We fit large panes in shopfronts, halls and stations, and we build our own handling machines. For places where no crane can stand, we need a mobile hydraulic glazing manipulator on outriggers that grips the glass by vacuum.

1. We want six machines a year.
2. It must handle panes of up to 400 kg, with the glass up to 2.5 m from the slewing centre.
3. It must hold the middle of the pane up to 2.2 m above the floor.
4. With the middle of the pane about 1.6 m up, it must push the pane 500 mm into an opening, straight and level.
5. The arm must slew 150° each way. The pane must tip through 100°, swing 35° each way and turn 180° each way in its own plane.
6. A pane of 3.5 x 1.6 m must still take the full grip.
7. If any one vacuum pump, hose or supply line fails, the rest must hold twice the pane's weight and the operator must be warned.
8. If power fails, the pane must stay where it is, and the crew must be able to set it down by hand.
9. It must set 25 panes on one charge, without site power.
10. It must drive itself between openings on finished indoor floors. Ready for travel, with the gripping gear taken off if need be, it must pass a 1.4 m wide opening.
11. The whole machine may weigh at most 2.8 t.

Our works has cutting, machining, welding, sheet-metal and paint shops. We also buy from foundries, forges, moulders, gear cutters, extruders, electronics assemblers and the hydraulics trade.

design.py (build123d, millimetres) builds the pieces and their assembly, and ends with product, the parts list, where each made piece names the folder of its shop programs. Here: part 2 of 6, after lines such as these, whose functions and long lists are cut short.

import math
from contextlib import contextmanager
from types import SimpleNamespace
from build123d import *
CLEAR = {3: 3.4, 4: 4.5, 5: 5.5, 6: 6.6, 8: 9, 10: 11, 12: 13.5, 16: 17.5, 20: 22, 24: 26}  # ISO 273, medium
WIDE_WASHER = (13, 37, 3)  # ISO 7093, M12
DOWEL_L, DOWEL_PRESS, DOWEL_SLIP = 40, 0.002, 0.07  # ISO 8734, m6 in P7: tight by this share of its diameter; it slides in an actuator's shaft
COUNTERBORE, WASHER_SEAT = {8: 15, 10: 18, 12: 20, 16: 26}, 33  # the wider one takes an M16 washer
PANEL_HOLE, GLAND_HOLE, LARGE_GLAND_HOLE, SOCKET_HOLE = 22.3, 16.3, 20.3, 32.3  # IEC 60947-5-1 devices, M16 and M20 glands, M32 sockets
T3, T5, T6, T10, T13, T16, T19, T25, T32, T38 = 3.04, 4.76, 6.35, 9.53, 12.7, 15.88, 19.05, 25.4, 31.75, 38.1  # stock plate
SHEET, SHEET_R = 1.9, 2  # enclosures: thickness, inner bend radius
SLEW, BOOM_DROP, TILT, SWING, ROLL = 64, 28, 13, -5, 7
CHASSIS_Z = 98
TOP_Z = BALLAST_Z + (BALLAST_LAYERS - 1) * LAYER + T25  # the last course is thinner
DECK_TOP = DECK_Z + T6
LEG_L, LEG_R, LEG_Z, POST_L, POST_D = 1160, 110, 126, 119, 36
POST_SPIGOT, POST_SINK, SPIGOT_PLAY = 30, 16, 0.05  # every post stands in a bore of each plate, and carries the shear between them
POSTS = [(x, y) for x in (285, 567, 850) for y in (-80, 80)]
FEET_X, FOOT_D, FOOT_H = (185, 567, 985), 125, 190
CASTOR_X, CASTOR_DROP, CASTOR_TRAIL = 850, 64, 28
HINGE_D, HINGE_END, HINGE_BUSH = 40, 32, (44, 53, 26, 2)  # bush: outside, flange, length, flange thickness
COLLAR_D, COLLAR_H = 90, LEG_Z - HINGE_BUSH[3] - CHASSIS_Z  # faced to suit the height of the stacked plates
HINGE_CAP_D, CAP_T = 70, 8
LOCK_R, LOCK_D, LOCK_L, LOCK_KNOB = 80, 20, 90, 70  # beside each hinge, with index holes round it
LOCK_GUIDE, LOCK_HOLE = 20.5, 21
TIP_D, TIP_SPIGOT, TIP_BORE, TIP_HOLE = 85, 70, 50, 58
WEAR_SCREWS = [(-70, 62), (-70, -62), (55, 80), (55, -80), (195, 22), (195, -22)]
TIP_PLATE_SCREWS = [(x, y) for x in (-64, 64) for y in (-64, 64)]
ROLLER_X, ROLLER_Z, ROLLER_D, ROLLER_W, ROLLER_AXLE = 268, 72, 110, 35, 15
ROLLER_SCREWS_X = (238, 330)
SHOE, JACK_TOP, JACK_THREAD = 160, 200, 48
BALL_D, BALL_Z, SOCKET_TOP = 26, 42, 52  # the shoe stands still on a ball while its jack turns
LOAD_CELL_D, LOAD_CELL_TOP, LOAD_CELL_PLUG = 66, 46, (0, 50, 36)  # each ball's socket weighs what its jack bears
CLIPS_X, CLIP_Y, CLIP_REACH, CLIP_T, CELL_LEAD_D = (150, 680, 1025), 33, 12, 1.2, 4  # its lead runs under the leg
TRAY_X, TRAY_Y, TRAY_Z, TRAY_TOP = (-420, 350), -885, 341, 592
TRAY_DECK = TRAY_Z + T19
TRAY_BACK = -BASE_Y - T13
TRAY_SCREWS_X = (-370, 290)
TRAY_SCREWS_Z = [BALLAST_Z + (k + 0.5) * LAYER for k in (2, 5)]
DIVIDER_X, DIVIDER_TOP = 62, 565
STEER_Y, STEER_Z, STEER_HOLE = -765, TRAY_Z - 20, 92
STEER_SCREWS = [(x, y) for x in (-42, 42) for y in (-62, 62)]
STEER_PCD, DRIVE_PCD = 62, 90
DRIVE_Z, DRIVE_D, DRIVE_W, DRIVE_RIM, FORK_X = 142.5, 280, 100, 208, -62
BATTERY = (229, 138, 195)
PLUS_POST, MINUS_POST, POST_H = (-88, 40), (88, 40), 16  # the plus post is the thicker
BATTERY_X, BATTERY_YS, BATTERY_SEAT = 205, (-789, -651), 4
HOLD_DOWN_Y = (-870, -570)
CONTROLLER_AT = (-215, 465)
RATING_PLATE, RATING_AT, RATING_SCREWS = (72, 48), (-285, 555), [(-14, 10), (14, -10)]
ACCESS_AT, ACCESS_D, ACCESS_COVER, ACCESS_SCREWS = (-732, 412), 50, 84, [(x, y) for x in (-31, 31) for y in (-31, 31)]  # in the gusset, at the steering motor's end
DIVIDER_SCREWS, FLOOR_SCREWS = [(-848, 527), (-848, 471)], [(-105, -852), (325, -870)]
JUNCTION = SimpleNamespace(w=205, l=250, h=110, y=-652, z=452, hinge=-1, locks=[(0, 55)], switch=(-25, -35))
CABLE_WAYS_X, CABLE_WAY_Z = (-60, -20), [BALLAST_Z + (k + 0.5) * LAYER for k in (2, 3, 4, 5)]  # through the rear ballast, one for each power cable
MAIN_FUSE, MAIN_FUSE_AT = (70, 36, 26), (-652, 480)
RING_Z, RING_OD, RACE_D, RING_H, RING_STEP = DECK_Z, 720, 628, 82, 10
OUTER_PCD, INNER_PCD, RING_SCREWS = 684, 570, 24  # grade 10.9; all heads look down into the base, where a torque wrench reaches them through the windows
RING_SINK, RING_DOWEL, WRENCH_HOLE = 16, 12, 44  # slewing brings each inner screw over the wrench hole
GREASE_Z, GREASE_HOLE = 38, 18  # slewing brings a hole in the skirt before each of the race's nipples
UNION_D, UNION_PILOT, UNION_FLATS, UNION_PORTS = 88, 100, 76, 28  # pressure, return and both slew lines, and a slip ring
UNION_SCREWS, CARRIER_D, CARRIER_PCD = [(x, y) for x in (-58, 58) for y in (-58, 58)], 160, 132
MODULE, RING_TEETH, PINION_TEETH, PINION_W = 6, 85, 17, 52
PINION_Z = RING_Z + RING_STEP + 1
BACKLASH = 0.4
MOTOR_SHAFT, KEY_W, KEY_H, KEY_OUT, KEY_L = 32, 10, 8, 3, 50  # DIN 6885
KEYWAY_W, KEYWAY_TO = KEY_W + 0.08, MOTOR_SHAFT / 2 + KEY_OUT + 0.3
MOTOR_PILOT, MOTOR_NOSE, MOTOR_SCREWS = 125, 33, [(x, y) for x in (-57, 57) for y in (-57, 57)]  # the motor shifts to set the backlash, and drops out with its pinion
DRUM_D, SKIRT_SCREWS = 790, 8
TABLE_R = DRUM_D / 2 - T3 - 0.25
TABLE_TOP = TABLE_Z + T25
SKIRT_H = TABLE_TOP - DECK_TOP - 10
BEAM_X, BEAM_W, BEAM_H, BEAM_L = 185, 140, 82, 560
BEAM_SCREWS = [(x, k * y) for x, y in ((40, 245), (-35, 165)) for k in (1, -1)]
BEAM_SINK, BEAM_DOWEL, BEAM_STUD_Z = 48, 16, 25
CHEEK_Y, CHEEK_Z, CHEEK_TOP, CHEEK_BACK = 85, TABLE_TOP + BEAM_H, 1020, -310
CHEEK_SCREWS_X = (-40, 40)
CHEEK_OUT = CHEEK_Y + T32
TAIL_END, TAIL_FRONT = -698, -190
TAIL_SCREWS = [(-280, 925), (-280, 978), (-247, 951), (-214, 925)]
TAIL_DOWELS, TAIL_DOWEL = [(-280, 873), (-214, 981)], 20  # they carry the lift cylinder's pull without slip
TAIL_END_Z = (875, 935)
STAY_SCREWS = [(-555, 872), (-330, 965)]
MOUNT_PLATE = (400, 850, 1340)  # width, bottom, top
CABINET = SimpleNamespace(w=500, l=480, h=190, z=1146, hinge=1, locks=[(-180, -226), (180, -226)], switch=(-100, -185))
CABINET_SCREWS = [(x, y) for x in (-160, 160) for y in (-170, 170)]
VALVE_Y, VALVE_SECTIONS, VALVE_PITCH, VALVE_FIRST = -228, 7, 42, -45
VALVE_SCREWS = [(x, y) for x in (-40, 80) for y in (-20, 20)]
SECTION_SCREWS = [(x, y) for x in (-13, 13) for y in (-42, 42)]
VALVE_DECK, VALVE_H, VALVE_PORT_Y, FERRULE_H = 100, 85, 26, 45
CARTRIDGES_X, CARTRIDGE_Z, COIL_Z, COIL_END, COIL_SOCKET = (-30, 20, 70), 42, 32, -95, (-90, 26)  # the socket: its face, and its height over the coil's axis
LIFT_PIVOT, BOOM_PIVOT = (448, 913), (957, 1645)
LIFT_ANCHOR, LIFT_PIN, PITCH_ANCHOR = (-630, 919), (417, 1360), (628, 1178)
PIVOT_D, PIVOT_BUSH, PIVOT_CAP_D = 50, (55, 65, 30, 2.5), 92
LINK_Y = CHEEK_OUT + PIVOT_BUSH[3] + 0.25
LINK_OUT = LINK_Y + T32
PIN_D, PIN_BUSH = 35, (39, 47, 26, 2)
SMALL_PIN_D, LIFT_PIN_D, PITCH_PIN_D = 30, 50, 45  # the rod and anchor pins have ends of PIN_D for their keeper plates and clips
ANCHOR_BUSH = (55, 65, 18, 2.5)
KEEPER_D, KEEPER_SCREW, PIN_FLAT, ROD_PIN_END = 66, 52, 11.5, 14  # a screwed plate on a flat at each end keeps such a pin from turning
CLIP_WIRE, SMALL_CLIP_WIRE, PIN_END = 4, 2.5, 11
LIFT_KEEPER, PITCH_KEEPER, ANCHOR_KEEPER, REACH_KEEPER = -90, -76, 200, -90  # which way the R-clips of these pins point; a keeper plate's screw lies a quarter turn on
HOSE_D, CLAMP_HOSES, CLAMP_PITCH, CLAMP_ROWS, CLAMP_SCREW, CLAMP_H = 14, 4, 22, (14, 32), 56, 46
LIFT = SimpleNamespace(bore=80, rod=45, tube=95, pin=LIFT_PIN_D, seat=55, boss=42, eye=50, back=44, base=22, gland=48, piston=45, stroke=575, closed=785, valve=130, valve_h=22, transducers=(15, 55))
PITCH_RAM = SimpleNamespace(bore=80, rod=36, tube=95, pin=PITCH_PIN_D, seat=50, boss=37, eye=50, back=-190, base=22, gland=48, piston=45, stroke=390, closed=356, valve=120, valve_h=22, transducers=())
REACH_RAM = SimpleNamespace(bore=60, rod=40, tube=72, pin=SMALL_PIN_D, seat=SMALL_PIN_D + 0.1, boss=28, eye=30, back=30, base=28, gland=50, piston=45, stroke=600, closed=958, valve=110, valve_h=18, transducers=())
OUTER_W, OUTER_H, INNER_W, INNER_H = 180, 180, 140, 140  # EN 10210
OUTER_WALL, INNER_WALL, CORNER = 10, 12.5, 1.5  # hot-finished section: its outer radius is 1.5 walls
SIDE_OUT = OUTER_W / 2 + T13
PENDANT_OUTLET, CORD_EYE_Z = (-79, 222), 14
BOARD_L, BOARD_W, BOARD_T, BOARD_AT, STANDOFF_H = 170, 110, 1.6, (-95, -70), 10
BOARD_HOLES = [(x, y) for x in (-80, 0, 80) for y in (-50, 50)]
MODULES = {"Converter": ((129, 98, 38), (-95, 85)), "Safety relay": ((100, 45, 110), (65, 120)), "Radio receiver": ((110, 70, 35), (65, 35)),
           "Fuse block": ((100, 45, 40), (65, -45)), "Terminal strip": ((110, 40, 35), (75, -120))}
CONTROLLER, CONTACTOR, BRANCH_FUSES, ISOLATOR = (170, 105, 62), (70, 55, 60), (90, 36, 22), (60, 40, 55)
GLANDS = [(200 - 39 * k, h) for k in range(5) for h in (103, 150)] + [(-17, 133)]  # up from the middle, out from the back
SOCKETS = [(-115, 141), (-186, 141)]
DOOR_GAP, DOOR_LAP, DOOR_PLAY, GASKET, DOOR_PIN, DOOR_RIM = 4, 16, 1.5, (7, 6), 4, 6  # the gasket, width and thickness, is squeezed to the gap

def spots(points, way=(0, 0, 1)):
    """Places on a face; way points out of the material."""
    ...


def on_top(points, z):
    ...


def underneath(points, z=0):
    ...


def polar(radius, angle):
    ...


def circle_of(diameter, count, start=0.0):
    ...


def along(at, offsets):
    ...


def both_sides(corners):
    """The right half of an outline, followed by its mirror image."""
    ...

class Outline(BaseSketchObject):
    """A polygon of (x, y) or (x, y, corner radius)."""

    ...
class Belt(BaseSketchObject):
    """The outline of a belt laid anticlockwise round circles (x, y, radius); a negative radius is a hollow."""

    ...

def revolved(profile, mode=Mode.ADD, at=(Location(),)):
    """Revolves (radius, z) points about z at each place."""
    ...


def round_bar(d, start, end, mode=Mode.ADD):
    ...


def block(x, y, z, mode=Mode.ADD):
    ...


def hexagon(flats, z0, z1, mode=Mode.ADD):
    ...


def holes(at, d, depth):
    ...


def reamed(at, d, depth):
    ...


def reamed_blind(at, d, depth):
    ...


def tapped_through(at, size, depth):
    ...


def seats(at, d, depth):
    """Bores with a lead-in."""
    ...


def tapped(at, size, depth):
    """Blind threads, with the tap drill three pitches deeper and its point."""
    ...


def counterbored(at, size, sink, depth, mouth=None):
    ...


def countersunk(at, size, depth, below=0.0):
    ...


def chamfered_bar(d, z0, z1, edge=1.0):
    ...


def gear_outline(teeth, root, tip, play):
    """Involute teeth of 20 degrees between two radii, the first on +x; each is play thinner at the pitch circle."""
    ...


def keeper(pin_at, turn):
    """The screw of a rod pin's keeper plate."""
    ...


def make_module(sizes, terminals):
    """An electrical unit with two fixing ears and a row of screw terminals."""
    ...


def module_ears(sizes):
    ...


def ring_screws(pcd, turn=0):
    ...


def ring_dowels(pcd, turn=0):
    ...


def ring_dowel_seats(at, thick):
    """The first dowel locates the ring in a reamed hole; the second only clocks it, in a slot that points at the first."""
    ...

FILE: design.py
# ================================================================ legs
def leg_plate_outline():
    Belt([(0, 0, LEG_R), (LEG_L, 0, LEG_R)])


def wear_screws():
    return WEAR_SCREWS + [(LEG_L - x, y) for x, y in WEAR_SCREWS]


def post_seats(inner, outer):
    """inner and outer place holes on the face toward the other plate, and on the one away from it."""
    seats(inner([(0, 0), (LEG_L, 0)]), TIP_SPIGOT, T38)
    seats(inner(POSTS), POST_SPIGOT, T38)
    holes(outer(POSTS), WIDE_WASHER[1] + 1, POST_SINK)


def make_upper_leg_plate():
    with BuildPart() as plate:
        with BuildSketch():
            leg_plate_outline()
        extrude(amount=T38)
        post_seats(underneath, lambda points: on_top(points, T38))
        tapped(on_top(wear_screws(), T38), 5, 12)
    return plate.part


def make_lower_leg_plate():
    with BuildPart() as plate:
        with BuildSketch():
            leg_plate_outline()
        extrude(amount=T38)
        post_seats(lambda points: on_top(points, T38), underneath)
        tapped_through(on_top([(CASTOR_X, 0)], T38), 12, T38)
        tapped_through(on_top([(x, 0) for x in FEET_X], T38), 20, T38)
        holes(on_top([(0, LOCK_R)], T38), LOCK_GUIDE, T38)
        tapped(underneath(along((LEG_L, 0), TIP_PLATE_SCREWS) + [(x, CLIP_Y) for x in CLIPS_X]), 5, 12)
        for k in (1, -1):
            tapped(spots([(x, k * LEG_R, T38 / 2) for x in ROLLER_SCREWS_X], (0, k, 0)), 10, 24)
    return plate.part


def spigoted_post(d, spigot, length):
    """Its lower shoulder lies on z = 0."""
    a, b = (spigot - SPIGOT_PLAY) / 2, d / 2
    half = [(0, -length), (a - 1, -length), (a, 1 - length), (a, 0), (b, 0)]
    revolved(half + [(r, POST_L - z) for r, z in reversed(half)])


def make_leg_post():
    length = T38 - POST_SINK - 0.6
    with BuildPart() as post:
        spigoted_post(POST_D, POST_SPIGOT, length)
        tapped(on_top([(0, 0)], POST_L + length) + underneath([(0, 0)], -length), 12, 20)
    return post.part


def make_hinge_post():
    """It holds both bushes of the hinge in line."""
    with BuildPart() as post:
        spigoted_post(TIP_D, TIP_SPIGOT, T38)
        holes(on_top([(0, 0)], POST_L + T38), HINGE_D + 2, POST_L + 2 * T38)
        seats(on_top([(0, 0)], POST_L + T38) + underneath([(0, 0)], -T38), HINGE_BUSH[0], HINGE_BUSH[2])
    return post.part


def make_tip_post():
    with BuildPart() as post:
        spigoted_post(TIP_D, TIP_SPIGOT, T38)
        holes(on_top([(0, 0)], POST_L + T38), TIP_BORE, POST_L + 2 * T38 - JACK_THREAD)
        tapped_through(underneath([(0, 0)], -T38), 24, JACK_THREAD)
    return post.part


def make_wear_plate():
    with BuildPart() as plate:
        with BuildSketch():
            Belt([(0, 0, LEG_R - 2), (200, -22, 14), (200, 22, 14)])
            Circle(TIP_HOLE / 2, mode=Mode.SUBTRACT)
        extrude(amount=T5)
        countersunk(on_top(WEAR_SCREWS, T5), 5, T5)
    return plate.part


def make_tip_plate():
    """It guards the underside of a leg's tip."""
    with BuildPart() as plate:
        with BuildSketch():
            Circle(LEG_R - 2)
            Circle(TIP_SPIGOT / 2 + 2, mode=Mode.SUBTRACT)
        extrude(amount=T3)
        holes(on_top(TIP_PLATE_SCREWS, T3), CLEAR[5], T3)
    return plate.part


def make_hinge_pin():
    d, end, top = HINGE_D / 2 - 0.03, HINGE_END / 2 - 0.1, DECK_TOP - CHASSIS_Z
    with BuildPart() as pin:
        revolved([(0, 1.4 - T25), (end - 2, 1.4 - T25), (end, 7 - T25), (end, 0), (d - 2, 0), (d, 7), (d, top - 1), (d - 1, top), (0, top)])
        tapped(on_top([(0, 0)], top) + underneath([(0, 0)], 1.4 - T25), 16, 32)
    return pin.part


def make_hinge_cap():
    with BuildPart() as cap:
        chamfered_bar(HINGE_CAP_D, 0, CAP_T)
        holes(on_top([(0, 0)], CAP_T), CLEAR[16], CAP_T)
    return cap.part


def make_thrust_collar():
    with BuildPart() as collar:
        chamfered_bar(COLLAR_D, 0, COLLAR_H)
        holes(on_top([(0, 0)], COLLAR_H), HINGE_D + 0.5, COLLAR_H)
    return collar.part


def make_lock_pin():
    """Its upper end lies on z = 0."""
    with BuildPart() as pin:
        chamfered_bar(LOCK_D - 0.06, -LOCK_L, 0, 1.5)
        tapped(on_top([(0, 0)], 0), 8, 16)
    return pin.part


def make_lock_knob():
    with BuildPart() as knob:
        revolved([(0, -12), (4, -12), (4, 0), (17, 0), (17, 4), (9, 12), (9, 42), (19, 54), (19, LOCK_KNOB - 6), (13, LOCK_KNOB), (0, LOCK_KNOB)])
    return knob.part


def make_levelling_foot():
    with BuildPart() as foot:
        revolved([(0, 0), (FOOT_D / 2, 0), (FOOT_D / 2, 12), (FOOT_D / 2 - 6, 18), (24, 32), (20, 48), (10, 48), (10, FOOT_H - 1), (9, FOOT_H), (0, FOOT_H)])
        hexagon(30, 48, 64)
    return foot.part


def make_leg_shoe():
    with BuildPart() as shoe:
        with BuildSketch():
            RectangleRounded(SHOE, SHOE, 22)
        extrude(amount=T25)
        tapped_through(on_top([(0, 0)], T25), 24, T25)
    return shoe.part


def make_jack_screw():
    """The floor lies on z = 0, as for its socket."""
    with BuildPart() as screw:
        chamfered_bar(24, SOCKET_TOP + 6, JACK_TOP, 1.5)
        round_bar(17, (0, 0, BALL_Z), (0, 0, SOCKET_TOP + 6))
        with Locations((0, 0, BALL_Z)):
            Sphere(BALL_D / 2)
        hexagon(12, JACK_TOP - 14, JACK_TOP, Mode.SUBTRACT)
    return screw.part


def make_jack_socket():
    with BuildPart() as socket:
        chamfered_bar(24, 2, T25 + 2)
        chamfered_bar(LOAD_CELL_D, T25, LOAD_CELL_TOP)
        round_bar(12, (0, 0, LOAD_CELL_PLUG[2]), LOAD_CELL_PLUG)  # keyed M12 socket
        hexagon(41, LOAD_CELL_TOP, SOCKET_TOP)
        with Locations((0, 0, BALL_Z)):
            Sphere(BALL_D / 2 + 0.03, mode=Mode.SUBTRACT)
        round_bar(21, (0, 0, BALL_Z), (0, 0, SOCKET_TOP), Mode.SUBTRACT)
    return socket.part


def make_roller_arm():
    screws = [(x - ROLLER_X, LEG_Z + T38 / 2 - ROLLER_Z) for x in ROLLER_SCREWS_X]
    with BuildPart() as arm:
        with BuildSketch():
            Belt([(0, 0, 20), (*screws[1], 16), (*screws[0], 16)])
        extrude(amount=T10)
        holes(on_top(screws, T10), CLEAR[10], T10)
        holes(on_top([(0, 0)], T10), ROLLER_AXLE + 0.1, T10)
    return arm.part


def make_roller_axle():
    with BuildPart() as axle:
        chamfered_bar(ROLLER_AXLE, 0, T10 + ROLLER_W + 11, 0.5)
        holes(spots([(ROLLER_AXLE / 2, 0, T10 + ROLLER_W + 2.5)], (1, 0, 0)), SMALL_CLIP_WIRE + 0.3, ROLLER_AXLE)
    return axle.part


def make_leg_roller():
    r = ROLLER_D / 2
    with BuildPart() as wheel:
        half = [(ROLLER_AXLE / 2 + 0.1, 0), (15, 0), (17, 5), (r - 16, 5), (r - 14, 1), (r - 3, 1), (r, 4)]
        revolved(half + [(x, ROLLER_W - z) for x, z in reversed(half)])
    return wheel.part


def make_castor_fork():
    with BuildPart() as fork:
        revolved([(0, 25), (6, 25), (6, 0), (11, 0), (11, -6), (32, -6), (32, -20), (0, -20)])
        for y in (18, -15):
            with BuildSketch(Plane.XZ.offset(-y)):
                Belt([(CASTOR_TRAIL, -CASTOR_DROP, 13), (24, -18, 2), (-24, -18, 2)])
            extrude(amount=3)
        round_bar(10, (CASTOR_TRAIL, -21, -CASTOR_DROP), (CASTOR_TRAIL, 21, -CASTOR_DROP))
    return fork.part


def make_castor_wheel():
    with BuildPart() as wheel:
        revolved([(5.05, -14.5), (32, -14.5), (40, -9), (40, 9), (32, 14.5), (5.05, 14.5)], at=[Location((CASTOR_TRAIL, 0, -CASTOR_DROP), (90, 0, 0))])
    return wheel.part


def make_pendant():
    with BuildPart() as pendant:
        block((-85, 85), (-38, 38), (0, 68))
        fillet(pendant.edges(), 7)
        for x in (-55, -18, 19, 56):
            round_bar(22, (x, 36, 34), (x, 44, 34))
        round_bar(26, (-83, 0, 34), (-125, 0, 34))
        with BuildLine() as hook:
            FilletPolyline((-40, -36, 58), (-40, -46, 58), (-110, -46, 8), (-60, -52, 22), (20, -52, 6), radius=3)
        with BuildSketch(Plane((-40, -36, 58), z_dir=(0, -1, 0))):
            Circle(2)
        sweep(path=hook.line)
    return pendant.part


JOYSTICK_BOX, JOYSTICKS_X = (260, 130, 90), (-80, 80)


def make_joystick_box():
    """The operator's station, set down on the floor."""
    length, width, height = JOYSTICK_BOX
    with BuildPart() as box:
        block((-length / 2, length / 2), (-width / 2, width / 2), (0, height))
        fillet(box.edges().filter_by(Axis.Z), 14)
        revolved([(0, 0), (26, 0), (24, 8), (8, 26), (6, 44), (13, 52), (13, 68), (8, 74), (0, 74)], at=on_top([(x, 0) for x in JOYSTICKS_X], height))
        revolved([(0, height), (15, height), (15, height + 11), (10, height + 12), (10, height + 20), (0, height + 20)])  # collar of the stop button
        round_bar(22, (length / 2, 0, height / 2), (length / 2 + 8, 0, height / 2))  # enabling button
        round_bar(19, (0, -width / 2, 25), (0, -width / 2 - 22, 25))  # gland
    return box.part


# ================================================================ tray and steered wheel
def hold_down_rods():
    return [(BATTERY_X, y) for y in HOLD_DOWN_Y]


def make_tray_floor():
    with BuildPart() as floor:
        with BuildSketch():
            Outline([(TRAY_X[0] - 10, TRAY_Y, 12), (TRAY_X[1], TRAY_Y, 35), (TRAY_X[1], TRAY_BACK), (TRAY_X[0] - 10, TRAY_BACK)])
            Outline([(-375, -845, 15), (-110, -845, 15), (-375, -600, 15)], Mode.SUBTRACT)
        extrude(amount=T19)
        with BuildSketch(Plane.XY.offset(T19)):  # the batteries' seat
            with Locations((BATTERY_X, sum(BATTERY_YS) / 2)):
                RectangleRounded(BATTERY[0] + 1, BATTERY_YS[1] - BATTERY_YS[0] + BATTERY[1] + 1, 8)
        extrude(amount=-BATTERY_SEAT, mode=Mode.SUBTRACT)
        holes(on_top([(0, STEER_Y)], T19), STEER_HOLE, T19)
        tapped_through(on_top(along((0, STEER_Y), STEER_SCREWS), T19), 10, T19)
        tapped_through(on_top(hold_down_rods() + FLOOR_SCREWS, T19), 8, T19)
    return floor.part


def make_tray_back():
    with BuildPart() as back:
        with BuildSketch():
            Outline([(TRAY_X[0] - 10, 0), (TRAY_X[1], 0), (TRAY_X[1], TRAY_TOP - TRAY_Z, 25), (TRAY_X[0] - 10, TRAY_TOP - TRAY_Z, 25)])
            with Locations((sum(CABLE_WAYS_X) / 2, (CABLE_WAY_Z[0] + CABLE_WAY_Z[-1]) / 2 - TRAY_Z)):
                RectangleRounded(CABLE_WAYS_X[1] - CABLE_WAYS_X[0] + 30, CABLE_WAY_Z[-1] - CABLE_WAY_Z[0] + 30, 15, mode=Mode.SUBTRACT)
        extrude(amount=T13)
        holes(on_top([(x, z - TRAY_Z) for x in TRAY_SCREWS_X for z in TRAY_SCREWS_Z], T13), CLEAR[12], T13)
        tapped_through(on_top(along((CONTROLLER_AT[0], CONTROLLER_AT[1] - TRAY_Z), module_ears(CONTROLLER)), T13), 4, T13)
        tapped_through(on_top(along((RATING_AT[0], RATING_AT[1] - TRAY_Z), RATING_SCREWS), T13), 4, T13)
    return back.part


def make_rating_plate():
    with BuildPart() as plate:
        with BuildSketch():
            RectangleRounded(*RATING_PLATE, 3)
        extrude(amount=SHEET)
        holes(on_top(RATING_SCREWS, SHEET), CLEAR[4], SHEET)
    return plate.part


TRAY_DEPTH = TRAY_BACK - TRAY_Y - 20


def make_tray_gusset():
    access = (ACCESS_AT[0] - TRAY_BACK, ACCESS_AT[1] - TRAY_DECK)
    with BuildPart() as gusset:
        with BuildSketch():
            Outline([(-TRAY_DEPTH, 0), (0, 0), (0, 205), (-95, 205, 40), (-TRAY_DEPTH, 45, 20)])
        extrude(amount=T13)
        holes(on_top([access], T13), ACCESS_D, T13)
        tapped_through(on_top(along(access, ACCESS_SCREWS), T13), 8, T13)
    return gusset.part


def make_access_cover():
    with BuildPart() as cover:
        with BuildSketch():
            RectangleRounded(ACCESS_COVER, ACCESS_COVER, 8)
        extrude(amount=T6)
        holes(on_top(ACCESS_SCREWS, T6), CLEAR[8], T6)
    return cover.part


def make_tray_divider():
    with BuildPart() as divider:
        with BuildSketch():
            Outline([(-TRAY_DEPTH, 0), (0, 0), (0, DIVIDER_TOP - TRAY_DECK), (-TRAY_DEPTH, DIVIDER_TOP - TRAY_DECK, 30)])
            with Locations((-50, CABLE_WAY_Z[2] - TRAY_DECK - 10)):
                RectangleRounded(70, 110, 20, mode=Mode.SUBTRACT)
        extrude(amount=T13)
        holes(on_top([(-265, 180), (-240, 180)], T13), 9, T13)
        tapped_through(on_top(along((-TRAY_BACK, -TRAY_DECK), DIVIDER_SCREWS), T13), 8, T13)
        tapped_through(on_top(along((MAIN_FUSE_AT[0] - TRAY_BACK, MAIN_FUSE_AT[1] - TRAY_DECK), [(y, x) for x, y in module_ears(MAIN_FUSE)]), T13), 4, T13)
    return divider.part


JUNCTION_SCREWS = [(x, y) for x in (-85, 85) for y in (-72, 72)]


def make_tray_side():
    with BuildPart() as side:
        with BuildSketch():
            Outline([(20 - TRAY_DEPTH, 0), (0, 0), (0, 200), (20 - TRAY_DEPTH, 200, 30)])
        extrude(amount=T13)
        middle = (JUNCTION.y - TRAY_BACK, JUNCTION.z - TRAY_DECK)
        tapped_through(on_top(along(middle, JUNCTION_SCREWS), T13), 6, T13)
        tapped_through(on_top(along(middle, junction_back_holes()), T13), 4, T13)
        holes(on_top(along(middle, JUNCTION_PORTS), T13), PORT_HOLE, T13)
    return side.part


def make_battery():
    length, width, height = BATTERY
    with BuildPart() as battery:
        block((-length / 2, length / 2), (-width / 2, width / 2), (0, height))
        fillet(battery.edges().filter_by(Axis.Z), 8)
        for (x, y), d in ((PLUS_POST, 20), (MINUS_POST, 17)):
            round_bar(d, (x, y, height), (x, y, height + POST_H))
    return battery.part


def make_hold_down_bar():
    with BuildPart() as bar:
        with BuildSketch():
            RectangleRounded(30, HOLD_DOWN_Y[1] - HOLD_DOWN_Y[0] + 26, 5)
        extrude(amount=T6)
        holes(on_top([(0, y - sum(HOLD_DOWN_Y) / 2) for y in HOLD_DOWN_Y], T6), CLEAR[8], T6)
    return bar.part

def make_steering_case():
    with BuildPart() as case:
        block((-55, 55), (-75, 75), (0, 10))
        block((-55, 55), (-48, 48), (10, 115))
        block((-135, -55), (-46, 46), (20, 112))
        block((-275, -135), (-42, 42), (24, 108))
        round_bar(70, (-275, 0, 66), (-330, 0, 66))
        block((-250, -190), (-25, 25), (108, 128))
        holes(on_top(STEER_SCREWS, 10), CLEAR[10], 10)
        revolved([(0, 0), (25.05, 0), (25.05, 60), (35, 60), (35, 90), (0, 90)], Mode.SUBTRACT)
    return case.part


def make_steering_output():
    drop = STEER_Z - TRAY_DECK
    with BuildPart() as output:
        revolved([(0, drop), (44, drop), (44, -0.1), (25, -0.1), (25, 60.1), (34.8, 60.1), (34.8, 89.8), (0, 89.8)])
        tapped_through(underneath(circle_of(STEER_PCD, 4, 45), drop), 10, 22)
    return output.part


def make_fork_top():
    with BuildPart() as top:
        with BuildSketch():
            Outline([(FORK_X - T16 - 10, -80, 8), (55, -60, 30), (55, 60, 30), (FORK_X - T16 - 10, 80, 8)])
        extrude(amount=T16)
        countersunk(underneath(circle_of(STEER_PCD, 4, 45)), 10, T16)
    return top.part


def make_fork_side():
    top = STEER_Z - T16 - DRIVE_Z
    with BuildPart() as side:
        with BuildSketch():
            Belt([(0, 0, 100), (70, top, 0), (-70, top, 0)])
        extrude(amount=T16)
        holes(on_top(circle_of(DRIVE_PCD, 4, 45), T16), CLEAR[12], T16)
        holes(on_top([(0, 0)], T16), 25, T16)
    return side.part


def make_hub_drive():
    """Motor, brake and planetary gear inside the wheel; its face lies on z = 0."""
    with BuildPart() as drive:
        revolved([(0, 0), (60, 0), (60, 22), (80, 22), (80, 88), (0, 88)])
        tapped_through(underneath(circle_of(DRIVE_PCD, 4, 45)), 12, 22)
    return drive.part


TREAD_Z = (-FORK_X - DRIVE_W / 2, -FORK_X + DRIVE_W / 2)


def make_drive_hub():
    r, (z0, z1) = DRIVE_RIM / 2, TREAD_Z
    with BuildPart() as hub:
        revolved([(60.05, z0 - 4), (r + 4, z0 - 4), (r + 4, z0), (r, z0), (r, z1 - 1), (r - 1, z1), (r - 4, z1), (r - 8, z1 - 16), (45, z1 - 16), (38, z1 - 4), (0, z1 - 4),
                  (0, 88.2), (80.05, 88.2), (80.05, 21.8), (60.05, 21.8)])
    return hub.part


def make_drive_tyre():
    """Its steel band is 0.4 tight on the hub; drawn as one solid with less."""
    r, bore, (z0, z1) = DRIVE_D / 2, DRIVE_RIM / 2 - 0.04, TREAD_Z
    with BuildPart() as tyre:
        revolved([(bore, z0), (r - 12, z0), (r, z0 + 12), (r, z1 - 12), (r - 12, z1), (bore, z1)])
    return tyre.part


# ================================================================ enclosures: bought with their holes, open toward +z; the vacuum unit's is folded and welded
def channel(width, length, height):
    inner, outer = width / 2 - SHEET, SHEET_R + SHEET
    section = Plane.YZ.offset(-length / 2)
    with BuildSketch(section) as sketch:
        Outline(both_sides([(width / 2, 0, outer), (width / 2, height), (inner, height), (inner, SHEET, SHEET_R)]))
    extrude(sketch.sketch, amount=length)


def end_wall_outline(box):
    inner = box.w / 2 - SHEET
    Outline(both_sides([(inner, SHEET, SHEET_R + 0.5), (inner, box.h)]))


def door_hinges(box):
    """The middle of each hinge; z runs along its pin, toward the head."""
    return spots([(k * (box.l / 2 - 50), box.hinge * (box.w / 2 + 10), box.h - 5) for k in (1, -1)], (box.hinge, 0, 0))


def rounded_block(box, grown, z, mode=Mode.ADD):
    """The box's outline, so much larger all round."""
    with BuildSketch(Plane.XY.offset(z[0])) as outline:
        RectangleRounded(box.l + 2 * grown, box.w + 2 * grown, max(4 + grown, 1))
    extrude(outline.sketch, amount=z[1] - z[0], mode=mode)


def enclosure(box):
    beside = lambda y0, y1: sorted(box.hinge * (box.w / 2 + y) for y in (y0, y1))
    rounded_block(box, 0, (0, box.h))
    rounded_block(box, -SHEET, (SHEET, box.h - 5), Mode.SUBTRACT)
    rounded_block(box, -DOOR_RIM, (SHEET, box.h), Mode.SUBTRACT)  # the gasket bears on this hem
    for at in door_hinges(box):
        x = at.position.X
        block((x - 20, x + 20), beside(0, 15), (box.h - 24, box.h - 12))
        for k in (1, -1):
            block(sorted((x + 10.2 * k, x + 20 * k)), beside(5, 15), (box.h - 12, box.h))
        holes([at * Pos(0, 0, 20)], DOOR_PIN, 40)
    for x, y in box.locks:  # the door is screwed down onto these lugs
        block((x - 7, x + 7), sorted((y, math.copysign(box.w / 2 - 1, y))), (box.h - 14, box.h - 6))
        round_bar(14, (x, y, box.h - 14), (x, y, box.h + DOOR_GAP))
    tapped_through(on_top(box.locks, box.h + DOOR_GAP), 6, 14 + DOOR_GAP)


def door_face(box):
    return box.h + DOOR_GAP + SHEET


def make_door(box):
    """Shut, on its box; its rim laps all four walls."""
    face = door_face(box)
    with BuildPart() as door:
        rounded_block(box, DOOR_PLAY + SHEET, (face - DOOR_LAP, face))
        rounded_block(box, DOOR_PLAY, (face - DOOR_LAP, face - SHEET), Mode.SUBTRACT)
        for at in door_hinges(box):
            block((at.position.X - 10, at.position.X + 10), sorted(box.hinge * (box.w / 2 + y) for y in (3, 15)), (box.h - 10, box.h + 1))
            holes([at * Pos(0, 0, 10)], DOOR_PIN + 0.2, 20)
        holes(on_top([box.switch], face), PANEL_HOLE, SHEET)
        holes(on_top(box.locks, face), CLEAR[6], SHEET)
    return door.part


def make_door_gasket(box):
    z = (box.h + DOOR_GAP - GASKET[1], box.h + DOOR_GAP)
    with BuildPart() as gasket:
        rounded_block(box, (GASKET[0] - DOOR_RIM) / 2, z)
        rounded_block(box, -(GASKET[0] + DOOR_RIM) / 2, z, Mode.SUBTRACT)
    return gasket.part


def make_door_pin():
    with BuildPart() as pin:
        chamfered_bar(DOOR_PIN + 0.04, -20, 21, 0.5)
        chamfered_bar(8, 20, 23, 0.5)
    return pin.part


def make_door_screw():
    with BuildPart() as screw:
        revolved([(0, -14), (2.6, -14), (3, -13.6), (3, 0), (14, 0), (14, 3), (10, 6), (0, 6)])
        block((-1, 1), (-9, 9), (3, 6), Mode.SUBTRACT)
    return screw.part


def box_end(box, k, points):
    """On the end wall toward k * x: across, and out from the back."""
    return spots([(k * box.l / 2, k * y, z) for y, z in points], (k, 0, 0))


JUNCTION_PORTS, PORT_HOLE = [(96, y) for y in (-36, 0, 36)], 28
JUNCTION_STOP, JUNCTION_GLAND = (-22, 58), (0, JUNCTION.w / 2, 60)
CONTACTOR_AT, BRANCH_FUSES_AT = (0, 14), (0, -78)


def make_grommet(hole, grip):
    """Its flange lies on z = 0."""
    r = hole / 2
    with BuildPart() as grommet:
        revolved([(r - 3, 2), (r + 3, 2), (r + 3, 0), (r, 0), (r, -grip), (r + 1, -grip), (r - 1, -grip - 3), (r - 3, -grip - 3)])
    return grommet.part


def junction_back_holes():
    return along(CONTACTOR_AT, module_ears(CONTACTOR)) + along(BRANCH_FUSES_AT, module_ears(BRANCH_FUSES)) + along(JUNCTION.switch, module_ears(ISOLATOR))


def make_junction_body():
    with BuildPart() as body:
        enclosure(JUNCTION)
        holes(underneath(JUNCTION_SCREWS), CLEAR[6], SHEET)
        holes(underneath(JUNCTION_PORTS), PORT_HOLE, SHEET)
        holes(underneath(junction_back_holes()), CLEAR[4], SHEET)
        holes(box_end(JUNCTION, -1, [JUNCTION_STOP]), PANEL_HOLE, SHEET)
        holes(spots([JUNCTION_GLAND], (0, 1, 0)), GLAND_HOLE, SHEET)
    return body.part


CABINET_STOP, CABINET_INLETS, CONTROL_INLET, SENSOR_INLET = (-185, 130), [(-60, 100), (60, 100)], (-200, 150), (-130, 100)
BOTTOM_GLANDS = CABINET_INLETS + [CONTROL_INLET, SENSOR_INLET]
CHARGE_INLET = (0, 100)


def make_cabinet_body():
    with BuildPart() as body:
        enclosure(CABINET)
        holes(underneath(CABINET_SCREWS), CLEAR[8], SHEET)
        holes(cabinet_side(GLANDS), GLAND_HOLE, SHEET)
        holes(cabinet_side(SOCKETS), SOCKET_HOLE, SHEET)
        holes(box_end(CABINET, 1, [CABINET_STOP]), PANEL_HOLE, SHEET)
        holes(box_end(CABINET, -1, BOTTOM_GLANDS), GLAND_HOLE, SHEET)
        holes(box_end(CABINET, -1, [CHARGE_INLET]), LARGE_GLAND_HOLE, SHEET)
    return body.part


def cabinet_side(points):
    return spots([(x, -CABINET.w / 2, h) for x, h in points], (0, -1, 0))


def make_cabinet_panel():
    with BuildPart() as panel:
        with BuildSketch():
            RectangleRounded(400, 390, 10)
        extrude(amount=T6)
        holes(on_top(CABINET_SCREWS, T6), CLEAR[8], T6)
        tapped_through(on_top(along(BOARD_AT, BOARD_HOLES), T6), 3, T6)
        tapped_through(on_top([p for sizes, at in MODULES.values() for p in along(at, module_ears(sizes))] + along(CABINET.switch, module_ears(ISOLATOR)), T6), 4, T6)
    return panel.part


def make_valve_board():
    """Microcontroller and seventeen coil drivers."""
    with BuildPart() as board:
        with BuildSketch():
            Rectangle(BOARD_L, BOARD_W)
        extrude(amount=BOARD_T)
        holes(on_top(BOARD_HOLES, BOARD_T), 3.2, BOARD_T)
    return board.part


def make_standoff():
    with BuildPart() as standoff:
        hexagon(5.5, 0, STANDOFF_H)
        round_bar(3, (0, 0, -6), (0, 0, 0))
        tapped_through(on_top([(0, 0)], STANDOFF_H), 3, 7)
    return standoff.part


def make_spacer(outside, bore, length):
    with BuildPart() as spacer:
        revolved([(bore / 2, 0), (outside / 2, 0), (outside / 2, length), (bore / 2, length)])
    return spacer.part


def make_panel_device(front, neck=22, behind=45, bore=0):
    """A device for a round panel hole: front is its outline above the panel's face, (radius, z)."""
    with BuildPart() as device:
        revolved([(bore / 2, -behind), (neck / 2, -behind), (neck / 2, 0), *front, (bore / 2, front[-1][1])])
    return device.part


def make_gland(size=16, bore=9, flats=19):
    with BuildPart() as gland:
        revolved([(0, -10), (size / 2, -10), (size / 2, 17), (size / 2 - 2, 22), (0, 22)])
        hexagon(flats, 0, 5)
        hexagon(flats, 9, 17)
        holes(on_top([(0, 0)], 22), bore, 32)
    return gland.part


def make_cord_grip():
    """The cord runs through it along x."""
    with BuildPart() as grip:
        add(make_panel_device([(13, 0), (13, CORD_EYE_Z + 7), (10, CORD_EYE_Z + 10)], 16, 10))
        round_bar(8, (-13, 0, CORD_EYE_Z), (13, 0, CORD_EYE_Z), Mode.SUBTRACT)
    return grip.part


def make_cable_socket():
    with BuildPart() as socket:
        add(make_panel_device([(23, 0), (23, 6), (19, 6), (19, 24), (11, 34)], 32, 20, 13))
        for k in (1, -1):  # lugs for the plug's latch
            round_bar(7, (18 * k, 0, 10), (30 * k, 0, 10))
    return socket.part


def make_vent_plug():
    return make_panel_device([(11, 0), (11, 5), (9, 7), (4, 7), (4, 5)], 16, 10)


def make_isolator_plate():
    with BuildPart() as plate:
        block((-34, 34), (-34, 34), (0, 22))
        fillet(plate.edges().filter_by(Axis.Z), 6)
        revolved([(4.5, -16), (11, -16), (11, 0), (4.5, 0)])  # it couples to the switch's shaft as the door shuts
    return plate.part


def make_isolator(door):
    """It stands on the back of its box, so that no lead goes to the door, whose outside is so far above."""
    with BuildPart() as switch:
        add(make_module(ISOLATOR, 2))
        chamfered_bar(8, ISOLATOR[2] - 2, door - 4)
    return switch.part


def make_isolator_knob():
    with BuildPart() as knob:
        round_bar(56, (0, 0, 22), (0, 0, 32))
        block((-27, 27), (-6, 6), (32, 44))
    return knob.part


def make_beacon():
    with BuildPart() as lamp:
        block((-50, 50), (-34, 34), (0, 34))
        fillet(lamp.edges().filter_by(Axis.Z), 14)
        fillet(lamp.faces().sort_by(Axis.Z)[-1].edges(), 9)
        round_bar(22, (0, 0, -25), (0, 0, 0))
    return lamp.part


def make_stop_head():
    with BuildPart() as head:
        revolved([(0, 20), (17, 20), (20, 23), (20, 33), (15, 38), (0, 39)])
    return head.part


# ================================================================ slew
def make_outer_ring():
    top, r = RING_H - RING_STEP, RACE_D / 2
    with BuildPart() as ring:
        revolved([(r + 0.1, 0), (RING_OD / 2, 0), (RING_OD / 2, top), (r + 0.1, top), (r + 0.1, 50), (r + 12.1, 38), (r + 0.1, 26)])
        tapped_through(underneath(ring_screws(OUTER_PCD)), 16, 34)
        holes(underneath(ring_dowels(OUTER_PCD)), RING_DOWEL, DOWEL_L / 2 + 2)
        for turn in range(0, 360, 90):  # grease nipples
            round_bar(8, (*polar(RING_OD / 2 - 2, turn), GREASE_Z), (*polar(RING_OD / 2 + 14, turn), GREASE_Z))
    return ring.part


def make_inner_ring():
    """Its row of balls is drawn as a ridge."""
    pitch, r = MODULE * RING_TEETH / 2, RACE_D / 2
    with BuildPart() as ring:
        revolved([(0, RING_STEP), (r, RING_STEP), (r, 26), (r + 12, 38), (r, 50), (r, RING_H), (pitch + 12, RING_H), (pitch + 12, RING_H - 12), (0, RING_H - 12)])
        with BuildSketch():
            gear_outline(RING_TEETH, pitch - 0.75 * MODULE, pitch + 1.25 * MODULE, -BACKLASH / 2)
        extrude(amount=RING_H, mode=Mode.SUBTRACT)
        counterbored(underneath(ring_screws(INNER_PCD, SLEW), RING_STEP), 16, RING_SINK, RING_H - RING_STEP)
        holes(on_top(ring_dowels(INNER_PCD, SLEW), RING_H), RING_DOWEL, DOWEL_L / 2 + 2)
    return ring.part


def make_slew_pinion():
    pitch = MODULE * PINION_TEETH / 2
    with BuildPart() as pinion:
        with BuildSketch():
            gear_outline(PINION_TEETH, pitch - 1.25 * MODULE, pitch + MODULE, BACKLASH)
            Circle(MOTOR_SHAFT / 2, mode=Mode.SUBTRACT)
            Rectangle(KEYWAY_TO, KEYWAY_W, align=(Align.MIN, Align.CENTER), mode=Mode.SUBTRACT)
        extrude(amount=PINION_W)
    return pinion.part


def make_pinion_washer():
    with BuildPart() as washer:
        chamfered_bar(50, 0, 10)
        countersunk(on_top([(0, 0)], 10), 10, 10)
    return washer.part


def make_slew_motor_case():
    """Planetary gear, motor, brake and encoder, from the top; its flange lies against z = 0 from below."""
    with BuildPart() as case:
        block((-72, 72), (-72, 72), (-16, 0))
        fillet(case.edges().filter_by(Axis.Z), 12)
        revolved([(0, MOTOR_NOSE), (MOTOR_PILOT / 2, MOTOR_NOSE), (MOTOR_PILOT / 2, -16), (66, -16), (66, -105), (52, -110), (52, -200), (58, -200), (58, -262), (0, -262)])
        block((-30, 30), (40, 68), (-190, -125))
        round_bar(58, (0, 0, -262), (0, 0, -305))  # encoder
        revolved([(0, MOTOR_NOSE), (20.05, MOTOR_NOSE), (20.05, -40), (30, -40), (30, -70), (0, -70)], Mode.SUBTRACT)
        holes(on_top(MOTOR_SCREWS, 0), CLEAR[12], 16)
    return case.part


KEY_Z = PINION_Z - TOP_Z + (PINION_W - KEY_L) / 2


def make_slew_motor_shaft():
    seat, r = PINION_Z - TOP_Z, MOTOR_SHAFT / 2
    with BuildPart() as shaft:
        revolved([(0, -69.8), (29.8, -69.8), (29.8, -40.2), (20, -40.2), (20, seat), (r - 0.01, seat), (r - 0.01, seat + PINION_W - 2), (r - 1, seat + PINION_W - 1), (0, seat + PINION_W - 1)])
        block((r + KEY_OUT - KEY_H, r + 1), (-KEY_W / 2, KEY_W / 2), (KEY_Z, KEY_Z + KEY_L), Mode.SUBTRACT)
        tapped_through(on_top([(0, 0)], seat + PINION_W - 1), 10, 24)
    return shaft.part


def make_shaft_key():
    with BuildPart() as key:
        block((MOTOR_SHAFT / 2 + KEY_OUT - KEY_H, MOTOR_SHAFT / 2 + KEY_OUT), (-KEY_W / 2, KEY_W / 2), (KEY_Z, KEY_Z + KEY_L))
    return key.part


UNION_TOP = TABLE_TOP - TOP_Z + T6 + 8
UNION_OUTLETS = [(0, k * 80, z) for k, z in ((-1, -45), (-1, -100), (1, -70), (1, -120))]  # pressure, return and slew


def make_union_body():
    """Its flange lies against z = 0 from below; the slip ring is in the can at its foot."""
    r = UNION_D / 2 + 0.05
    with BuildPart() as body:
        block((-72, 72), (-72, 72), (-14, 0))
        fillet(body.edges().filter_by(Axis.Z), 12)
        revolved([(0, 10), (UNION_PILOT / 2 - 1, 10), (UNION_PILOT / 2, 9), (UNION_PILOT / 2, -14), (62, -14), (62, -140), (42, -140), (42, -185), (0, -185)])
        for x, y, z in UNION_OUTLETS:
            round_bar(22, (x, y / 2, z), (x, y, z))
        revolved([(0, 10), (r, 10), (r, -20), (r + 6, -20), (r + 6, -35), (r, -35), (r, -130), (0, -130)], Mode.SUBTRACT)
        holes(on_top(UNION_SCREWS, 0), CLEAR[10], 14)
    return body.part


def union_ferrules():
    return circle_of(2 * UNION_PORTS, 4, 45)


def make_union_spindle():
    r = UNION_D / 2
    with BuildPart() as spindle:
        revolved([(0, UNION_TOP), (r - 1, UNION_TOP), (r, UNION_TOP - 1), (r, -20.1), (r + 5.9, -20.1), (r + 5.9, -34.9), (r, -34.9), (r, -129.8), (0, -129.8)])
        for k in (1, -1):
            block((-r, r), sorted((k * UNION_FLATS / 2, k * r)), (UNION_TOP - 18, UNION_TOP), Mode.SUBTRACT)
        for x, y in union_ferrules():
            round_bar(20, (x, y, UNION_TOP), (x, y, UNION_TOP + 30))
    return spindle.part


def make_union_carrier():
    """It turns the spindle by its flats, and leaves it free to centre itself."""
    with BuildPart() as carrier:
        with BuildSketch():
            Circle(CARRIER_D / 2)
            RectangleRounded(UNION_D + 4, UNION_FLATS + 0.6, 12, mode=Mode.SUBTRACT)
        extrude(amount=T6)
        holes(on_top(circle_of(CARRIER_PCD, 4, 45), T6), CLEAR[8], T6)
    return carrier.part


# ================================================================ turret
def skirt_screws(radius, z, turn=0):
    return [spots([(x, y, z)], (x, y, 0))[0] for x, y in circle_of(2 * radius, SKIRT_SCREWS, turn + 180 / SKIRT_SCREWS)]


def make_turntable():
    """Faced on both sides."""
    with BuildPart() as table:
        with BuildSketch():
            Circle(TABLE_R)
            Circle(UNION_D / 2 + 3, mode=Mode.SUBTRACT)
        extrude(amount=T25)
        tapped_through(on_top(ring_screws(INNER_PCD), T25), 16, T25)
        ring_dowel_seats(underneath(ring_dowels(INNER_PCD)), T25)
        tapped_through(on_top([(k * (BEAM_X + x), y) for k in (1, -1) for x, y in BEAM_SCREWS], T25), 16, T25)
        reamed(on_top([(k * BEAM_X, 0) for k in (1, -1)], T25), BEAM_DOWEL, T25)
        tapped_through(on_top(along((0, VALVE_Y), VALVE_SCREWS), T25), 10, T25)
        tapped_through(on_top(circle_of(CARRIER_PCD, 4, 45), T25), 8, T25)
        tapped(skirt_screws(TABLE_R, T25 / 2), 5, 12)
    return table.part


SKIRT_ARC = 359.9


def make_drum_skirt():
    with BuildPart() as skirt:
        with BuildSketch(Plane.XZ):
            with Locations((DRUM_D / 2 - T3, 0)):
                Rectangle(T3, SKIRT_H, align=Align.MIN)
        revolve(axis=Axis.Z, revolution_arc=SKIRT_ARC)
        holes(skirt_screws(DRUM_D / 2, SKIRT_H - T25 / 2), CLEAR[5], T3 + 1)
        holes(spots([(0, DRUM_D / 2, RING_Z + GREASE_Z - TABLE_TOP + SKIRT_H)], (0, 1, 0)), GREASE_HOLE, T3 + 1)
    return skirt.part


def cheek_screws():
    return [(x, k * (CHEEK_Y + T32 / 2)) for x in CHEEK_SCREWS_X for k in (1, -1)]


def cheek_dowels():
    return [(0, k * (CHEEK_Y + T32 / 2)) for k in (1, -1)]


def make_turret_beam():
    with BuildPart() as beam:
        with BuildSketch():
            Rectangle(BEAM_W, BEAM_L)
        extrude(amount=BEAM_H)
        counterbored(on_top(BEAM_SCREWS, BEAM_H) + underneath(cheek_screws()), 16, BEAM_SINK, BEAM_H, WASHER_SEAT)
        reamed(on_top(cheek_dowels() + [(0, 0)], BEAM_H), BEAM_DOWEL, BEAM_H)
        tapped(spots([(0, BEAM_L / 2, BEAM_STUD_Z)], (0, 1, 0)), 10, 20)
    return beam.part


def make_turret_cheek():
    pivot, top = (LIFT_PIVOT[0], LIFT_PIVOT[1] - CHEEK_Z), CHEEK_TOP - CHEEK_Z
    with BuildPart() as cheek:
        with BuildSketch():
            Belt([(CHEEK_BACK, 0, 0), (*pivot, pivot[1]), (300, top - 40, 40), (CHEEK_BACK + 15, top - 15, 15)])
        extrude(amount=T32)
        seats(on_top([pivot], T32) + underneath([pivot]), PIVOT_BUSH[0], T32)
        tapped_through(on_top([(x, z - CHEEK_Z) for x, z in TAIL_SCREWS], T32), 16, T32)
        tapped(spots([(k * BEAM_X + x, 0, T32 / 2) for k in (1, -1) for x in CHEEK_SCREWS_X], (0, -1, 0)), 16, 38)
        reamed_blind(spots([(k * BEAM_X, 0, T32 / 2) for k in (1, -1)], (0, -1, 0)), BEAM_DOWEL, DOWEL_L / 2 + 5)
        reamed(on_top([(x, z - CHEEK_Z) for x, z in TAIL_DOWELS], T32), TAIL_DOWEL, T32)
    return cheek.part


def from_anchor(points):
    return [(p[0] - LIFT_ANCHOR[0], p[1] - LIFT_ANCHOR[1], *p[2:]) for p in points]


def make_tail_plate():
    with BuildPart() as plate:
        with BuildSketch():
            Outline(from_anchor([(TAIL_END, 849), (TAIL_FRONT, 849, 10), (TAIL_FRONT, 1005, 20), (-330, 1005, 200), (TAIL_END, 962)]))
        extrude(amount=T16)
        seats(on_top([(0, 0)], T16) + underneath([(0, 0)]), ANCHOR_BUSH[0], T16)
        tapped_through(on_top([keeper((0, 0), ANCHOR_KEEPER)], T16), 10, T16)
        reamed(on_top(from_anchor(TAIL_DOWELS), T16), TAIL_DOWEL, T16)
        holes(on_top(from_anchor(TAIL_SCREWS), T16), CLEAR[16], T16)
        tapped_through(on_top(from_anchor(STAY_SCREWS), T16), 10, T16)
        tapped(spots([(x, z, T16 / 2) for x, z in from_anchor([(TAIL_END, z) for z in TAIL_END_Z])], (-1, 0, 0)), 8, 20)
    return plate.part


def make_tail_stay():
    with BuildPart() as stay:
        with BuildSketch():
            Belt([(*p, 15) for p in from_anchor(STAY_SCREWS)])
        extrude(amount=T6)
        holes(on_top(from_anchor(STAY_SCREWS), T6), CLEAR[10], T6)
    return stay.part


def mount_plate_screws():
    return [(k * (CHEEK_OUT + T16 / 2), z - CABINET.z) for k in (1, -1) for z in TAIL_END_Z]


def make_cabinet_mount():
    width, bottom, top = MOUNT_PLATE
    with BuildPart() as plate:
        with BuildSketch():
            Outline(both_sides([(CHEEK_OUT + 35, bottom - CABINET.z, 10), (width / 2, 950 - CABINET.z, 20), (width / 2, top - CABINET.z, 20)]))
        extrude(amount=T13)
        countersunk(on_top(mount_plate_screws(), T13), 8, T13)
        tapped_through(on_top([(y, x) for x, y in CABINET_SCREWS], T13), 8, T13)
    return plate.part


def section_places():
    return [VALVE_FIRST + k * VALVE_PITCH for k in range(VALVE_SECTIONS)]


def coil_end(x, z):
    """A coil's keyed socket, and the knob that shifts its spool by hand and stays where it is set."""
    face, up = COIL_SOCKET
    block((x - 13, x + 13), (face, face + 28), (z + up - 13, z + up + 14))
    round_bar(8, (x, COIL_END, z), (x, COIL_END - 10, z))
    round_bar(18, (x, COIL_END - 10, z), (x, COIL_END - 20, z))


def make_valve_manifold():
    with BuildPart() as manifold:
        block((-108, 108), (-55, 55), (0, VALVE_DECK))
        block((-108, 250), (-55, 55), (BEAM_H + 1, VALVE_DECK))
        block((-108, -68), (-55, 55), (VALVE_DECK, VALVE_DECK + VALVE_H))
        block((230, 250), (-55, 55), (VALVE_DECK, VALVE_DECK + VALVE_H))
        for y in (-VALVE_PORT_Y, VALVE_PORT_Y):  # pressure and return
            round_bar(26, (-88, y, VALVE_DECK + VALVE_H), (-88, y, VALVE_DECK + VALVE_H + FERRULE_H))
        for z in (28, 62):  # outside supply
            round_bar(24, (-85, -55, z), (-85, -80, z))
        for x in CARTRIDGES_X:  # enable, unloading and changeover
            round_bar(32, (x, -55, CARTRIDGE_Z), (x, COIL_END, CARTRIDGE_Z))
            coil_end(x, CARTRIDGE_Z)
        counterbored(on_top(VALVE_SCREWS, VALVE_DECK), 10, 40, VALVE_DECK)
        tapped_through(on_top([p for x in section_places() for p in along((x, 0), SECTION_SCREWS)], VALVE_DECK), 5, 17)
    return manifold.part


def make_valve_section():
    with BuildPart() as section:
        block((-20, 20), (-50, 50), (0, VALVE_H))
        chamfer(section.edges().filter_by(Axis.Z), 2)
        for k in (1, -1):
            round_bar(36, (0, 50 * k, COIL_Z), (0, COIL_END if k < 0 else 72, COIL_Z))
            round_bar(19, (0, k * VALVE_PORT_Y, VALVE_H), (0, k * VALVE_PORT_Y, VALVE_H + FERRULE_H))
        block((-19, 19), (COIL_END - 2, COIL_END), (COIL_Z - 19, COIL_Z + 19))  # end plate, with its two screws
        for k in (1, -1):
            round_bar(6, (14 * k, COIL_END - 2, COIL_Z), (14 * k, COIL_END - 4, COIL_Z))
        coil_end(0, COIL_Z)
        holes(on_top(SECTION_SCREWS, VALVE_H), CLEAR[5], VALVE_H)
    return section.part


# ================================================================ cylinders: the rear pin lies along y, the rod points to +x
def ram_front(c):
    return c.back + c.base + c.piston + c.stroke + c.gland


def ram_eye(c, x, way):
    round_bar(2 * c.boss, (x, -c.eye / 2, 0), (x, c.eye / 2, 0))
    block(sorted((x, x + way * (c.boss + 3))), (-c.eye / 2, c.eye / 2), (-0.6 * c.boss, 0.6 * c.boss))
    round_bar(c.seat, (x, -c.eye, 0), (x, c.eye, 0), Mode.SUBTRACT)


def ram_barrel(c):
    front, r = ram_front(c), c.tube / 2
    with BuildPart() as barrel:
        revolved([(0, c.back), (r - 3, c.back), (r, c.back + 3), (r, front - 12), (r - 1.5, front - 11), (r, front - 10), (r, front - 2), (r - 2, front), (0, front)], at=[Rot(0, 90, 0)])
        block((c.valve, c.valve + 70), (-22, 22), (0, r + c.valve_h))  # counterbalance valve
        for x in c.transducers:
            round_bar(20, (c.valve + x, 22, r + 8), (c.valve + x, 70, r + 8))
        round_bar(12, (c.back + c.base + 15, 0, r + 5), (front - c.gland, 0, r + 5))  # transfer pipe
        if c.back > 0:
            ram_eye(c, 0, 1)
        else:
            round_bar(c.tube + 22, (-32, 0, 0), (32, 0, 0))
            round_bar(58, (0, -CHEEK_OUT, 0), (0, CHEEK_OUT, 0))
            round_bar(PIN_D - 0.05, (0, -LINK_OUT - PIN_END, 0), (0, LINK_OUT + PIN_END, 0))
            holes(spots([(PIN_D, k * (LINK_OUT + CLIP_WIRE), 0) for k in (1, -1)], (1, 0, 0)), CLIP_WIRE + 0.5, 2 * PIN_D)
        round_bar(c.bore, (c.back + c.base, 0, 0), (front - c.gland, 0, 0), Mode.SUBTRACT)
        round_bar(c.rod + 0.1, (front - c.gland, 0, 0), (front, 0, 0), Mode.SUBTRACT)
    return barrel.part


def ram_rod(c):
    tail = c.back + c.base
    with BuildPart() as rod:
        grooves = [point for z in (0.2, 0.45, 0.7) for point in ((c.bore / 2 - 0.05, tail + z * c.piston), (c.bore / 2 - 4, tail + z * c.piston), (c.bore / 2 - 4, tail + z * c.piston + 6), (c.bore / 2 - 0.05, tail + z * c.piston + 6))]
        revolved([(0, tail), (c.bore / 2 - 0.05, tail), *grooves, (c.bore / 2 - 0.05, tail + c.piston), (c.rod / 2, tail + c.piston), (c.rod / 2, c.closed - c.boss - 1), (0, c.closed - c.boss - 1)], at=[Rot(0, 90, 0)])
        ram_eye(c, c.closed, -1)
    return rod.part


def clip_pin(d, grip):
    """A ground pin with a cross hole for an R-clip at each end."""
    with BuildPart() as pin:
        chamfered_bar(d - 0.06, -grip / 2 - PIN_END, grip / 2 + PIN_END, 1.5)
        holes(spots([(d / 2, 0, k * (grip / 2 + CLIP_WIRE / 2 + 0.3)) for k in (1, -1)], (1, 0, 0)), CLIP_WIRE + 0.5, d)
    return pin.part


def stepped_pin(d, grip):
    """A ground pin whose ends are turned down, with a flat for a keeper plate and a hole for an R-clip."""
    a, b, end = PIN_D / 2 - 0.03, d / 2 - 0.03, grip / 2 + ROD_PIN_END
    half = [(0, -end), (a - 1.5, -end), (a, 1.5 - end), (a, -grip / 2), (b - 1.5, -grip / 2), (b, 1.5 - grip / 2)]
    with BuildPart() as pin:
        revolved(half + [(r, -z) for r, z in reversed(half)])
        for k in (1, -1):
            block((-b, b), (-b, -PIN_FLAT), sorted((k * grip / 2, k * end)), Mode.SUBTRACT)
        holes(spots([(PIN_D / 2, 0, k * (grip / 2 + T5 + CLIP_WIRE / 2 + 0.3)) for k in (1, -1)], (1, 0, 0)), CLIP_WIRE + 0.5, PIN_D)
    return pin.part


def make_keeper_plate():
    with BuildPart() as plate:
        with BuildSketch(mode=Mode.PRIVATE) as eye:
            Circle(PIN_D / 2 + 0.15)
            split(bisect_by=Plane.XZ.offset(PIN_FLAT + 0.15), keep=Keep.BOTTOM)
        with BuildSketch():
            Belt([(0, 0, KEEPER_D / 2), (0, KEEPER_SCREW, 14)])
            add(eye.sketch, mode=Mode.SUBTRACT)
        extrude(amount=T5)
        holes(on_top([(0, KEEPER_SCREW)], T5), CLEAR[10], T5)
    return plate.part


def make_lift_anchor_pin():
    return stepped_pin(LIFT_PIN_D, 2 * (CHEEK_OUT + T16))


def make_lift_rod_pin():
    return stepped_pin(LIFT_PIN_D, 2 * LINK_OUT)


def make_pitch_rod_pin():
    return stepped_pin(PITCH_PIN_D, 2 * SIDE_OUT)


def make_boom_tail_pin():
    return clip_pin(SMALL_PIN_D, 2 * SIDE_OUT)


def make_reach_rod_pin():
    return clip_pin(SMALL_PIN_D, INNER_W)


BIG_SLEEVE, PITCH_SLEEVE, SMALL_SLEEVE, SLEEVE_PLAY = (61, 51), (54, 46), (39, 31), 0.4


def make_lift_sleeve():
    return make_spacer(*BIG_SLEEVE, CHEEK_OUT - ANCHOR_BUSH[3] - LIFT.eye / 2 - SLEEVE_PLAY)


def make_link_sleeve():
    return make_spacer(*BIG_SLEEVE, LINK_Y - PIVOT_BUSH[3] - LIFT.eye / 2 - SLEEVE_PLAY)


def make_pitch_sleeve():
    return make_spacer(*PITCH_SLEEVE, OUTER_W / 2 - PITCH_RAM.eye / 2 - SLEEVE_PLAY)


def make_anchor_sleeve():
    return make_spacer(*SMALL_SLEEVE, OUTER_W / 2 - OUTER_WALL - REACH_RAM.eye / 2 - SLEEVE_PLAY)

def make_reach_sleeve():
    return make_spacer(*SMALL_SLEEVE, INNER_W / 2 - INNER_WALL - REACH_RAM.eye / 2 - SLEEVE_PLAY)


# ================================================================ link
def clamp_screws(clamp):
    return along(clamp, [polar(k * CLAMP_SCREW, clamp[2]) for k in (1, -1)])
